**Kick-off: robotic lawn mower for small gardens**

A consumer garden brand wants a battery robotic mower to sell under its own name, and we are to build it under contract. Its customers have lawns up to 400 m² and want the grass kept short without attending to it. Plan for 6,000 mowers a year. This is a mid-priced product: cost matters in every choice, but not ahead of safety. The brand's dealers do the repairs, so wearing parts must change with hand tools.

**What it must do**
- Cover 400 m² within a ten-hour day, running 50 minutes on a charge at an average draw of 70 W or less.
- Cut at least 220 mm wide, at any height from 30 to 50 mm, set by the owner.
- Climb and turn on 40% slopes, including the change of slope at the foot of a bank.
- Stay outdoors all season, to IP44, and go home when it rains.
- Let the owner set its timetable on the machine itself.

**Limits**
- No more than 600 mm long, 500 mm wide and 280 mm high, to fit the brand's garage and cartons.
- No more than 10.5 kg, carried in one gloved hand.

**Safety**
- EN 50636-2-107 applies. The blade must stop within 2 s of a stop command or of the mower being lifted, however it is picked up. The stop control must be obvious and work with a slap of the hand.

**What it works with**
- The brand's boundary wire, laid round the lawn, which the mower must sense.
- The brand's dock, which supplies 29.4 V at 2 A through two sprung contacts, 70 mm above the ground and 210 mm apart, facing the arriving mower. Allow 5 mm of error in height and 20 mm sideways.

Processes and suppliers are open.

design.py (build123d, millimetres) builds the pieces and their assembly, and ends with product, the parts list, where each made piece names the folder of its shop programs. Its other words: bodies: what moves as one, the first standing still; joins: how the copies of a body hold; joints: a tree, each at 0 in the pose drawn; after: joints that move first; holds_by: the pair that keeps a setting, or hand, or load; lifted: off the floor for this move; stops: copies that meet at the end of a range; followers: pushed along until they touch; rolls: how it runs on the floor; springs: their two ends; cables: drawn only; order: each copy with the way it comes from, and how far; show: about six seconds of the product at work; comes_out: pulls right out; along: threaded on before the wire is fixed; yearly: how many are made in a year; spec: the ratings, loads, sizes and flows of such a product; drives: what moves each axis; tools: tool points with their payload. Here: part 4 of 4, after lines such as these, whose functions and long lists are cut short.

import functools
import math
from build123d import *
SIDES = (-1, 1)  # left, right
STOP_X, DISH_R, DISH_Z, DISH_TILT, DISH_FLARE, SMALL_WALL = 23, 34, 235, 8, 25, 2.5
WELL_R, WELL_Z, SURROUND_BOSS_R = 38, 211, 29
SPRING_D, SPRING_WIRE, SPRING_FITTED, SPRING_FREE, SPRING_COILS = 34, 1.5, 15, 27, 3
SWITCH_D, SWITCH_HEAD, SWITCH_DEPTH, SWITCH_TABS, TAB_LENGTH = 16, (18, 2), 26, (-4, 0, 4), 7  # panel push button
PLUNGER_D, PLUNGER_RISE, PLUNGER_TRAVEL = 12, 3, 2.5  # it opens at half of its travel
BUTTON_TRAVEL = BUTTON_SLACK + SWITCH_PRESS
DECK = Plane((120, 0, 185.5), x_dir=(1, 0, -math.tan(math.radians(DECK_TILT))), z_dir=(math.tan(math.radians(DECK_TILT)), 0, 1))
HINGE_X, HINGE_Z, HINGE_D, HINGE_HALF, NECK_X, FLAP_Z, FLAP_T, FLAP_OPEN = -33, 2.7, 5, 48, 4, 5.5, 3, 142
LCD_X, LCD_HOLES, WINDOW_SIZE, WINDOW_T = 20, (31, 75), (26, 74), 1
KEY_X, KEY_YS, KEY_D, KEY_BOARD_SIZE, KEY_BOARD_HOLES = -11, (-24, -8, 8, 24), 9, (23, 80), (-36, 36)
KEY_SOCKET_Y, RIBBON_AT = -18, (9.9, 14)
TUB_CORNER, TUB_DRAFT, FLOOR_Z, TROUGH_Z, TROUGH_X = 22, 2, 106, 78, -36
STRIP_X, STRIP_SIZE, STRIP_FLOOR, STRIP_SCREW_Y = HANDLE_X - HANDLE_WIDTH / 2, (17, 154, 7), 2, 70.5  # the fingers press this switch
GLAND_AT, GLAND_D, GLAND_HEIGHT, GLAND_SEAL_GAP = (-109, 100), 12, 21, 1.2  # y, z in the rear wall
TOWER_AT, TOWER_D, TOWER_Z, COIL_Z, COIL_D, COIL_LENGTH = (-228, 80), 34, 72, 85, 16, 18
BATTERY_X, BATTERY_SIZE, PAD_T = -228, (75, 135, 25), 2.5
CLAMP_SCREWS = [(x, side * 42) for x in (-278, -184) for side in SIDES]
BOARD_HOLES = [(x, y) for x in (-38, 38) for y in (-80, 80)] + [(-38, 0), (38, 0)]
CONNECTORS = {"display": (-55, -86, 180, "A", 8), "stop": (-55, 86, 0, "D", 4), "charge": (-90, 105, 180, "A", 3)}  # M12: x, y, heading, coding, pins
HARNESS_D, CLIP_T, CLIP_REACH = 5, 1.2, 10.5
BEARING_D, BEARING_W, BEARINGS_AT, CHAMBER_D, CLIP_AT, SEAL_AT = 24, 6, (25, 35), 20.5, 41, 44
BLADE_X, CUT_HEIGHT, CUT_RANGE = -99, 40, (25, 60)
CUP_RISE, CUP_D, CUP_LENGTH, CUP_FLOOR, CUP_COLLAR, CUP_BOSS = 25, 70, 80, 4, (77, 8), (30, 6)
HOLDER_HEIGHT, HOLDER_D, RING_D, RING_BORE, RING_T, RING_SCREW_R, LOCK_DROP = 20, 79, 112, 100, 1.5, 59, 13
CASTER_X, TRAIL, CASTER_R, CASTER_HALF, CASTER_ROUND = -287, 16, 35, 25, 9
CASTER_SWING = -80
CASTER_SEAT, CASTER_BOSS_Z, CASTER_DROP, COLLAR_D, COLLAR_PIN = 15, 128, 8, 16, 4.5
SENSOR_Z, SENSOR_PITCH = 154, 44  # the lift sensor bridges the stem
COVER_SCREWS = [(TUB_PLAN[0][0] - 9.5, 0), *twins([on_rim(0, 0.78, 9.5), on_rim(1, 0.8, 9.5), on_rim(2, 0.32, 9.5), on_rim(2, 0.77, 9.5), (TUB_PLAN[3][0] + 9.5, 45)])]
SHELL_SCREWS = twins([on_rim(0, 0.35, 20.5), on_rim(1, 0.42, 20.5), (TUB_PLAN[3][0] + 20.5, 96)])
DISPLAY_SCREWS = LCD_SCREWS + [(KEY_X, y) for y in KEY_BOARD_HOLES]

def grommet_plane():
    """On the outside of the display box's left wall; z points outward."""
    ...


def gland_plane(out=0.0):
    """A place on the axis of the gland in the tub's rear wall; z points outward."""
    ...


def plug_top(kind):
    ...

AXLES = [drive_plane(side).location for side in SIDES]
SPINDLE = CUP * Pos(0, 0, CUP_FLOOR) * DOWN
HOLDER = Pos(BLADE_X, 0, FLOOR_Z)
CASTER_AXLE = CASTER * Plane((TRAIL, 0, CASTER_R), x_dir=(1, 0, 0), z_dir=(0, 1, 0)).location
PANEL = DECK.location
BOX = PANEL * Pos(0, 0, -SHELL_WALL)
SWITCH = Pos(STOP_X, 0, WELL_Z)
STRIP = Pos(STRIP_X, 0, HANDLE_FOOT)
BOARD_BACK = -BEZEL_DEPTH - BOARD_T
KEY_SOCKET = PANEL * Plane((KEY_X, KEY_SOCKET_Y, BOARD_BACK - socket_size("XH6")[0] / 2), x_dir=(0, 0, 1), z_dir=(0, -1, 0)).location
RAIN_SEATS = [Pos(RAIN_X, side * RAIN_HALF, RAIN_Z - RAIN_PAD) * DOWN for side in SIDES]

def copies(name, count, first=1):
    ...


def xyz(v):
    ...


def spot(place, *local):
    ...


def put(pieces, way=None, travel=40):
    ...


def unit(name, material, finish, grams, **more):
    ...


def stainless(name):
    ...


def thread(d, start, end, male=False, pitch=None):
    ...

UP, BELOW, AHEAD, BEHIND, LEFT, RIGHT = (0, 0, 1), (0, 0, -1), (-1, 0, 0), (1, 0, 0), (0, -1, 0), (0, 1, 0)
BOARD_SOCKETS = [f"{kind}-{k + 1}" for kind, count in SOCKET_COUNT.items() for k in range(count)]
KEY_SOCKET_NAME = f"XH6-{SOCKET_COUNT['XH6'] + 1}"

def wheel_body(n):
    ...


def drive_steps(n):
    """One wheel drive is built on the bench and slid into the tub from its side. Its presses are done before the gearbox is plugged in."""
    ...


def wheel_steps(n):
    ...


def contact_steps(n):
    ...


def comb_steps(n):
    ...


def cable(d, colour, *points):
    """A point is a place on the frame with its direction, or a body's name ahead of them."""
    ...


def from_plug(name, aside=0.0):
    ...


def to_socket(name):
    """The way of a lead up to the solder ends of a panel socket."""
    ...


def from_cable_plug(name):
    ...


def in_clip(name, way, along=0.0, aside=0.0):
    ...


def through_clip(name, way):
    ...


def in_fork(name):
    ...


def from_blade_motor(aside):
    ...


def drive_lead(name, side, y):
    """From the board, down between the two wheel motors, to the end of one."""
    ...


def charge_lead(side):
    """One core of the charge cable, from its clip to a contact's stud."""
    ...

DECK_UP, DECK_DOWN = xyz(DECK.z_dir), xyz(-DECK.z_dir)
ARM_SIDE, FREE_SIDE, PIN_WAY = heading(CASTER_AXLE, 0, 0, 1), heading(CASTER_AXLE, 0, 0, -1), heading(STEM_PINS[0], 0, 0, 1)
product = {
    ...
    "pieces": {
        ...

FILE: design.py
        **{name: {"bought": "TAPPING 2.9x9.5"} for name in ("Board screw", "Sensor screw")},
        "Coil screw": {"bought": "TAPPING 2.9x25"},
        "Display screw": {"bought": "TAPPING 2.2x6.5"},
        "Rain sensor stud": stainless("ISO7380 M3x10"),
        "Bezel screw": stainless("ISO7380 M3x16"),
        "Height lock screw": unit("set screw with brass tip M6 x 12, socket 3", "stainless steel 304", "stainless steel", 1.8, threads=[thread(6, (0, 0, 1.4), (0, 0, 12), True)]),
        # The screws below turn or shake, and all are set with medium thread lock; no join is listed for it
        "Blade screw, thread lock": stainless("ISO7380 M5x10"),
        "Motor screw": stainless("ISO7380 M5x12"),
        "Hub screw": stainless("ISO7380 M4x12"),
        "Wheel screw": stainless("ISO4762 M6x10"),
        "Gearbox screw": stainless("ISO4762 M4x60"),
        "Hub set screw": stainless("ISO4026 M5x6"),
    },
    "bodies": {
        "frame": ["Tub-1"],
        "left wheel": wheel_body(1),
        "right wheel": wheel_body(2),
        "carrier": ["Motor cup-1", "Blade motor-1", "Blade seal-1", *copies("Motor sealing ring", 4), *copies("Motor screw", 4)],
        "blade": ["Blade motor shaft-1", "Blade hub-1", "Hub set screw-1", "Hub screw-1", "Star blade-1", *copies("Blade screw, thread lock", 4)],
        "lock screw": ["Height lock screw-1"],
        "swivel": [*copies("Swivel bearing inner ring", 2), *copies("Caster bush", 2)],
        "caster": ["Caster rod-1", "Thrust washer-1", "Magnet collar-1", "Magnet-1", *copies("Spring pin", 4), *copies("Axle sleeve", 2), *copies("Caster bearing inner ring", 2)],
        "caster wheel": [*copies("Caster wheel half", 2), *copies("Caster bearing outer ring", 2)],
        "button": ["Stop button-1"],
        "plunger": ["Stop switch plunger-1"],
        "flap": ["Flap-1"],
    },
    "joins": [
        *([f"Swivel bearing outer ring-{n}", "Tub-1", "press"] for n in (1, 2)),
        *([f"Caster bush-{n}", f"Swivel bearing inner ring-{n}", "press"] for n in (1, 2)),
        ["Stem cap-1", "Tub-1", "press"],  # the rubber is stretched over the boss
        ["Battery pad-1", "Battery clamp-1", "glue"],
        *([f"Socket {name}", "Main board-1", "solder"] for name in BOARD_SOCKETS),
        [f"Socket {KEY_SOCKET_NAME}", "Key board-1", "solder"],
        *([f"Plug {name}", f"Socket {name}", "press"] for name in [*BOARD_SOCKETS, KEY_SOCKET_NAME]),  # they latch, and pull out by hand
        *([f"{piece}-{n}", f"{seat}-{n}", "press"] for n in (1, 2) for piece, seat in (("Wheel seal", "Bearing housing"), ("Gearbox key", "Gearbox shaft"), ("Cross pin", "Wheel shaft"), ("Caster bearing outer ring", "Caster wheel half"))),
        *([f"Tread-{n}", f"Wheel disc-{n}", "press"] for n in (1, 2)),
        *([f"Wheel bearing inner ring-{k}", f"Wheel shaft-{(k + 1) // 2}", "press"] for k in range(1, 5)),
        ["Blade seal-1", "Motor cup-1", "press"],
        *([piece, "Caster rod-1", "press"] for piece in copies("Spring pin", 4)),
        ["Bumper-1", "Shell-1", "snap"],  # the pegs behind the grille
        ["Magnet-1", "Magnet collar-1", "press"],
        ["Caster wheel half-1", "Caster wheel half-2", "weld"],  # ultrasonic
        *([f"Contact stud-{n}", f"Contact plate-{n}", "weld"] for n in (1, 2)),
        *([piece, "Display bezel-1", "glue"] for piece in ("Display window-1", "Keypad-1")),
    ],
    "joints": [
        *({"name": name, "type": "hinge", "on": "frame", "moves": name, "at": spot(axle, 0, 0, BEARINGS_AT[1]), "axis": list(LEFT)} for name, axle in zip(("left wheel", "right wheel"), AXLES)),
        {"name": "height lock", "type": "screw", "on": "frame", "moves": "lock screw", "at": spot(HOLDER, -CUP_D / 2 - 5, 0, -LOCK_DROP), "axis": list(AHEAD), "pitch": 1, "range": [0, 3600], "comes_out": True},
        {"name": "cutting height", "type": "slide", "on": "frame", "moves": "carrier", "at": spot(HOLDER), "axis": list(UP), "range": [h - CUT_HEIGHT for h in CUT_RANGE], "after": {"height lock": 360}, "holds_by": ["Height lock screw-1", "Motor cup-1"]},
        {"name": "blade", "type": "hinge", "on": "carrier", "moves": "blade", "at": spot(SPINDLE), "axis": list(BELOW)},
        {"name": "swivel", "type": "hinge", "on": "frame", "moves": "swivel", "at": [CASTER_X, 0, FLOOR_Z + BEARING_W / 2], "axis": list(UP)},
        # the ground holds the stem up in its bushes, and it drops when the mower is lifted
        {"name": "caster", "type": "slide", "on": "swivel", "moves": "caster", "at": [CASTER_X, 0, FLOOR_Z], "axis": list(UP), "range": [-CASTER_DROP, 0], "lifted": True, "holds_by": "load"},
        {"name": "caster wheel", "type": "hinge", "on": "caster", "moves": "caster wheel", "at": spot(CASTER_AXLE), "axis": ARM_SIDE},
        {"name": "stop button", "type": "slide", "on": "frame", "moves": "button", "at": [STOP_X, 0, DISH_Z], "axis": list(BELOW), "range": [0, BUTTON_TRAVEL]},
        {"name": "switch plunger", "type": "slide", "on": "frame", "moves": "plunger", "at": spot(SWITCH, 0, 0, SWITCH_HEAD[1]), "axis": list(BELOW), "range": [0, PLUNGER_TRAVEL]},
        {"name": "flap", "type": "hinge", "on": "frame", "moves": "flap", "at": spot(PANEL, HINGE_X, 0, HINGE_Z), "axis": list(LEFT), "range": [0, FLAP_OPEN], "holds_by": ["Flap-1", "Display bezel-1"]},
    ],
    "stops": [
        {"joint": "cutting height", "at": CUT_RANGE[0] - CUT_HEIGHT, "between": ["Motor cup-1", "Tub-1"]},
        {"joint": "cutting height", "at": CUT_RANGE[1] - CUT_HEIGHT, "between": ["Motor cup-1", "Stop washer-1"]},
        {"joint": "caster", "at": 0, "between": ["Thrust washer-1", "Caster bush-1"]},
        {"joint": "caster", "at": -CASTER_DROP, "between": ["Magnet collar-1", "Caster bush-2"]},
        {"joint": "stop button", "at": 0, "between": ["Stop button-1", "Stop surround-1"]},
        {"joint": "stop button", "at": BUTTON_TRAVEL, "between": ["Stop button-1", "Stop switch-1"]},
        {"joint": "flap", "at": 0, "between": ["Flap-1", "Display bezel-1"]},
        {"joint": "flap", "at": FLAP_OPEN, "between": ["Flap-1", "Shell-1"]},
    ],
    "followers": [{"joint": "switch plunger", "between": ["Stop switch plunger-1", "Stop button-1"], "toward": -1}],
    "springs": [{"copy": "Stop spring-1", "from": ["frame", [STOP_X, 0, WELL_Z]], "to": ["button", [STOP_X, 0, WELL_Z + SPRING_FITTED]]}],
    "rolls": {"along": list(AHEAD), "wheels": [["left wheel", "Tread-1"], ["right wheel", "Tread-2"], ["caster wheel", *copies("Caster wheel half", 2)]]},
    "drives": [
        *({"joint": name, "by": [f"Gearbox-{n}", f"Gearbox shaft-{n}"], "rated": 5, "peak": 5.3, "speed": 360} for n, name in ((1, "left wheel"), (2, "right wheel"))),
        {"joint": "blade", "by": ["Blade motor-1", "Blade motor shaft-1"], "rated": 0.22, "peak": 0.45, "speed": 3400 * 6},
    ],
    "tools": [{"on": "Star blade-1", "at": [BLADE_X, 0, CUT_HEIGHT], "payload_kg": 0}],
    # Rails, all on the main board:
    #   battery 25.9 V, 15 A fuse, from the pack's five-core lead (plus and minus twice, thermistor)
    #   charge 29.4 V 2 A, from the two contact plates through the charge cable, a 3 A fuse, a switch and a diode; the switch is
    #     open unless the processor closes it, which reads the pack's thermistor and the charge current on a shunt
    #   motor rail 25.9 V, 10 A, 14 A at the peak, through the 16 A stop relay; it is charged through a resistor before the relay
    #     closes, and measured, so that a welded contact is found; a diode returns to the battery what pushed wheels generate
    #   5 V 1 A from a step-down converter, on the battery or the dock; 3.3 V 0.3 A from the 5 V; a coin cell keeps the quartz clock
    # On and off: the ON key or the dock wakes the converter, and the processor holds it awake; asleep, the relay is open
    # Wheel motors: a 0.2 ohm bridge each, limited to 3 A, which shorts the motor to brake; one six-core lead each, with the encoder's 5 V and two channels
    # Blade motor: a low-side switch, 8 A at the start, two-core lead; its encoder has a three-core lead; a buzzer warns before it starts
    # Blade brake: the relay's rest contact lays 0.22 ohm across the motor, 17 A at first, and stops it from 3400 rpm in 1.5 s
    # Stop button: its switch's break contact lies in the relay's coil circuit and so cuts all three motors; two cores of the stop cable
    # Handle strip (two-core lead through the gland) and lift sensor (three-core lead): each drops the relay by itself, and the
    #   processor keeps it open until the mower is started again
    # Rain studs: the stop cable's other two cores, to an analogue input. Wire coils: a screened lead each, to an amplifier
    # Key board: the six-core display cable (5 V, ON key, I2C, keys) through the box's grommet, and a ribbon on to the display
    "cables": [
        cable(4.5, "black", from_plug("battery"), ((88, 78, 137), (-0.8, 0.6, 0)), ((0, 125, 134), AHEAD), in_fork("battery"), ((BATTERY_X + 25, 92, 123), (-0.3, -1, 0)), ((BATTERY_X + 22, BATTERY_SIZE[1] / 2, 123), LEFT)),
        drive_lead("left drive", -1, -24), drive_lead("right drive", 1, 30),
        cable(4, "red", from_plug("blade"), ((18, 8, 137), AHEAD), ((-20, 8, 136), AHEAD), ((-48, 30, 145), (-0.6, 0.5, 1)), from_blade_motor(3)),
        cable(3, "grey", from_plug("blade encoder"), ((18, -6, 135), AHEAD), ((-25, 1, 131), (-1, 0.6, 0)), ((-52, 42, 140), (-0.6, 0.5, 1)), from_blade_motor(-3)),
        *(cable(3, "black", from_plug(name), ((15, side * 68, 133), AHEAD), ((-20, side * 70, 131), (-1, 0, -0.2)), in_fork(name), ((-205, side * 79, 117), AHEAD), ((TOWER_AT[0] + 5.5, side * TOWER_AT[1], COIL_Z + COIL_LENGTH), BELOW)) for name, side in (("left coil", -1), ("right coil", 1))),
        cable(3, "grey", from_plug("lift"), ((28, -92, 133), (-1, -0.6, 0)), ((-15, -102, 133), AHEAD), in_fork("lift"), ((-175, -92, 146), (-1, 0.5, 0.5)), ((-245, -12, 155), (-1, 0.7, 0)), ((CASTER_X + 6, 0, SENSOR_Z + 3.2), AHEAD)),
        cable(4, "black", from_plug("handle"), ((72, -88, 134), (-1, -1, 0)), ((62, GLAND_AT[0], 116), BELOW), (gland_plane(-16).origin, gland_plane().z_dir), (gland_plane(GLAND_HEIGHT + 2).origin, gland_plane().z_dir), (spot(STRIP, 0, -STRIP_SIZE[1] / 2, -2.5), RIGHT)),
        # from the board to the sockets in the inner cover, long enough to lift it
        cable(4, "grey", from_plug("display"), ((85, -62, 146), AHEAD), ((0, -86, 142), (-1, 0, -0.2)), *to_socket("display")),
        cable(4, "yellow", from_plug("stop"), ((70, -50, 138), RIGHT), ((55, 40, 146), (-0.4, 1, 0)), ((0, 86, 142), (-1, 0, -0.2)), *to_socket("stop")),
        cable(4, "red", from_plug("charge"), ((40, 90, 136), (-1, 0.6, 0)), ((-10, 105, 138), AHEAD), *to_socket("charge")),
        # from the cable plugs into the shell, with loops that let it lift 150 before they are unscrewed
        cable(HARNESS_D, "grey", from_cable_plug("display"), ((-106, -105, 178), LEFT), ((-84, -124, 171), BEHIND), ((70, -118, 174), BEHIND), *through_clip("display", RIGHT), (spot(BOX * grommet_plane().location), RIGHT), (spot(KEY_SOCKET, -1.6, 0, plug_top("XH6")), RIGHT)),
        cable(HARNESS_D, "yellow", from_cable_plug("stop"), ((10, 104, 176), (1, 0.5, -0.2)), ((72, 124, 172), BEHIND), ((92, 104, 177), (0, -1, 0.3)), ((68, 84, 190), (-1, 0, 0.3)), *through_clip("stop", LEFT)),
        cable(HARNESS_D, "black", from_cable_plug("charge"), ((-168, 70, 168), (-0.3, -1, 0)), ((-172, -40, 166), LEFT), ((-198, -66, 167), AHEAD), *through_clip("charge", RIGHT)),
        # the single cores of the stop and charge cables, from their clips on, and the ribbon to the display
        *(cable(1.2, "yellow", in_clip("stop", LEFT, 7, 0.6 * side), ((STOP_X + 4 * side, 22, 184), (0, -0.5, -1)), ((STOP_X + 4 * side, 7, 171), LEFT), (spot(SWITCH, 4 * side, 0, -SWITCH_DEPTH - TAB_LENGTH), UP)) for side in SIDES),
        *(cable(1.2, "blue", in_clip("stop", LEFT, 7, -2 - 0.6 * side), ((12, 36 + 1.5 * side, 199), (-1, -0.3, 0)), ((-22, 7 + 4 * side, 208), (-0.3, -0.4, 1)), (spot(seat, 14, 0, 1.55), AHEAD)) for side, seat in zip(SIDES, RAIN_SEATS)),
        *(charge_lead(side) for side in SIDES),
        cable(1, "grey", (spot(PANEL, KEY_X + RIBBON_AT[0], RIBBON_AT[1], BOARD_BACK), DECK_DOWN), (spot(PANEL, KEY_X + 20, RIBBON_AT[1], BOARD_BACK - 7), xyz(DECK.x_dir)), (spot(PANEL, LCD_X + 7, RIBBON_AT[1], BOARD_BACK - 7), xyz(DECK.x_dir)), (spot(PANEL, LCD_X + LCD_HOLES[0] / 2, RIBBON_AT[1], BOARD_BACK), DECK_UP)),
    ],
    "order": [
        put("Tub-1"), *(step for n, way in ((1, BELOW), (2, UP)) for step in (
            {"group": f"swivel {n}", "steps": [put([f"Swivel bearing inner ring-{n}", f"Swivel bearing outer ring-{n}"]), put(f"Caster bush-{n}", way, 15)]}, put(f"@swivel {n}", way, 30))),
        put(copies("Wire coil", 2), UP, 70), put(copies("Coil screw", 2), UP, 70),
        put("Gland gasket-1", gland_plane().z_dir, 10), put("Gland-1", gland_plane().z_dir, 20), put("Gland nut-1", -gland_plane().z_dir, 10), put("Handle strip-1", BELOW, 15), put(copies("Strip screw", 2), BELOW, 20),
        *drive_steps(1), *drive_steps(2),
        {"group": "spindle", "steps": [put("Motor cup-1"), put(["Blade motor-1", "Blade motor shaft-1"], UP, 120), put(copies("Motor sealing ring", 4), BELOW), put(copies("Motor screw", 4), BELOW), put("Blade seal-1", BELOW)]},
        put("@spindle", UP, 140), put("Stop washer-1", UP), put("Post screw-1", UP),
        {"group": "holder", "steps": [put("Cup holder-1"), put(["Cup wiper-1", "Holder O-ring-1"], UP, 10)]},
        put("@holder", BELOW, 70), put("Holder ring-1", BELOW, 70), put(copies("Ring screw", 4), BELOW), put("Height lock nut-1", BELOW, 30), put("Height lock screw-1", AHEAD, 20),
        {"group": "caster wheel", "steps": [
            put("Caster wheel half-1"), put("Caster wheel half-2", FREE_SIDE, 20), put(["Caster bearing inner ring-1", "Caster bearing outer ring-1"], ARM_SIDE, 20),
            put(["Caster bearing inner ring-2", "Caster bearing outer ring-2"], FREE_SIDE, 20)]},
        {"group": "caster", "steps": [
            put("Caster rod-1"), put("Spring pin-3", UP, 20), put("Axle sleeve-1", FREE_SIDE, 65), put("@caster wheel", FREE_SIDE, 65), put("Axle sleeve-2", FREE_SIDE, 20), put("Spring pin-4", BELOW, 20),
            put("Spring pin-1", -Vector(PIN_WAY), 20), put("Thrust washer-1", UP, 50)]},
        put("@caster", BELOW, 60),
        {"group": "collar", "steps": [put("Magnet collar-1"), put("Magnet-1", BELOW, 20)]}, put("@collar", UP, 20), put("Spring pin-2", PIN_WAY, 20),
        put("Stem cap-1", UP, 35), put("Lift sensor-1", UP, 20), put(copies("Sensor screw", 2), UP, 20),
        put("Battery-1", UP, 70),
        {"group": "clamp", "steps": [put("Battery clamp-1"), put("Battery pad-1", BELOW, 10)]}, put("@clamp", UP), put(copies("Clamp screw", len(CLAMP_SCREWS)), UP, 50),
        {"group": "main board", "steps": [put("Main board-1"), put([f"Socket {name}" for name in BOARD_SOCKETS], UP, 15)]},
        put("@main board", UP), put(copies("Board screw", len(BOARD_HOLES)), UP), put([f"Plug {name}" for name in BOARD_SOCKETS], UP, 25),
        put("Sealing cord-1", UP, 50),
        {"group": "cover", "steps": [
            put("Inner cover-1"), put(["Vent-1", *copies("Socket gasket", 3)], UP, 15), put([f"{name.capitalize()} panel socket-1" for name in CONNECTORS], UP, 25), put(copies("Panel nut", 3), BELOW, 20)]},
        put("@cover", UP, 60), put(copies("Cover screw", len(COVER_SCREWS)), UP),
        put([f"{name.capitalize()} cable plug-1" for name in CONNECTORS], UP, 15),  # they hang from the shell, which is held above the cover meanwhile
        {"group": "key board", "steps": [put("Key board-1"), put(f"Socket {KEY_SOCKET_NAME}", DECK_DOWN, 10), put(f"Plug {KEY_SOCKET_NAME}", LEFT, 25)]},
        {"group": "display", "steps": [
            put("Display bezel-1"), put("Display window-1", DECK_UP, 10), put("Keypad-1", DECK_DOWN, 15), put("Display module-1", DECK_DOWN, 20), put("@key board", DECK_DOWN, 20),
            put(copies("Display screw", len(DISPLAY_SCREWS)), DECK_DOWN, 20), put("Bezel gasket-1", DECK_DOWN, 25)]},
        {"group": "box", "steps": [put("Display box-1"), put("Grommet-1", LEFT, 10), put("Box gasket-1", DECK_UP, 10), put(copies("Bezel nut", 4), DECK_DOWN, 15)]},
        {"group": "shell", "steps": [
            put("Shell-1"), put("Bumper-1", AHEAD, 260), *contact_steps(1), *contact_steps(2), *comb_steps(1), *comb_steps(2),
            put(["Stop switch-1", "Stop switch plunger-1"], UP, 45), put("Switch nut-1", BELOW, 35),
            put("Stop spring-1", UP), put("Stop button-1", UP), put("Stop surround-1", UP), put(copies("Surround screw", 3), BELOW),
            put(copies("Rain sensor stud", 2), UP, 15), put(copies("Rain terminal", 2), BELOW, 15), put(copies("Rain nut", 2), BELOW, 15),
            put("Flap-1", DECK_UP), put("@display", DECK_UP), put("@box", DECK_DOWN, 25), put(copies("Bezel screw", 4), DECK_UP, 25),
            put(copies("Cable clip", 3), BELOW, 15), put(copies("Clip screw", 3), BELOW, 20)]},
        put("@shell", UP, 200), put(copies("Shell screw", len(SHELL_SCREWS)), BELOW, 150),
        put("Rear guard-1", BELOW), put(copies("Guard screw", 4), BELOW),
        *wheel_steps(1), *wheel_steps(2),
        put("Blade hub-1", BELOW, 25), put("Hub screw-1", BELOW, 20), put("Hub set screw-1", BEHIND, 20), put("Star blade-1", BELOW, 20), put(copies("Blade screw, thread lock", 4), BELOW, 20),
    ],
    "show": [
        {"move": {"flap": FLAP_OPEN}, "seconds": 0.6},
        {"move": {"flap": 0, "height lock": 360}, "seconds": 0.5},
        {"move": {"cutting height": CUT_RANGE[0] - CUT_HEIGHT + 5}, "seconds": 0.6},
        {"move": {"height lock": 0, "blade": 720}, "seconds": 0.5},
        {"move": {"roll": 120, "swivel": -CASTER_SWING, "blade": 1800}, "seconds": 0.8},
        {"move": {"roll": 800, "blade": 6120}, "seconds": 2.2, "steady": True},
        {"move": {"stop button": BUTTON_TRAVEL, "blade": 6480}, "seconds": 0.3},
        {"move": {"stop button": 0, "blade": 7200}, "seconds": 1.2},
    ],
    "spec": {"size": [540, 450, 252], "grams": 9500, "volts": 25.9, "watts": 70, "ip": 44, "run_hours": 0.83},
}
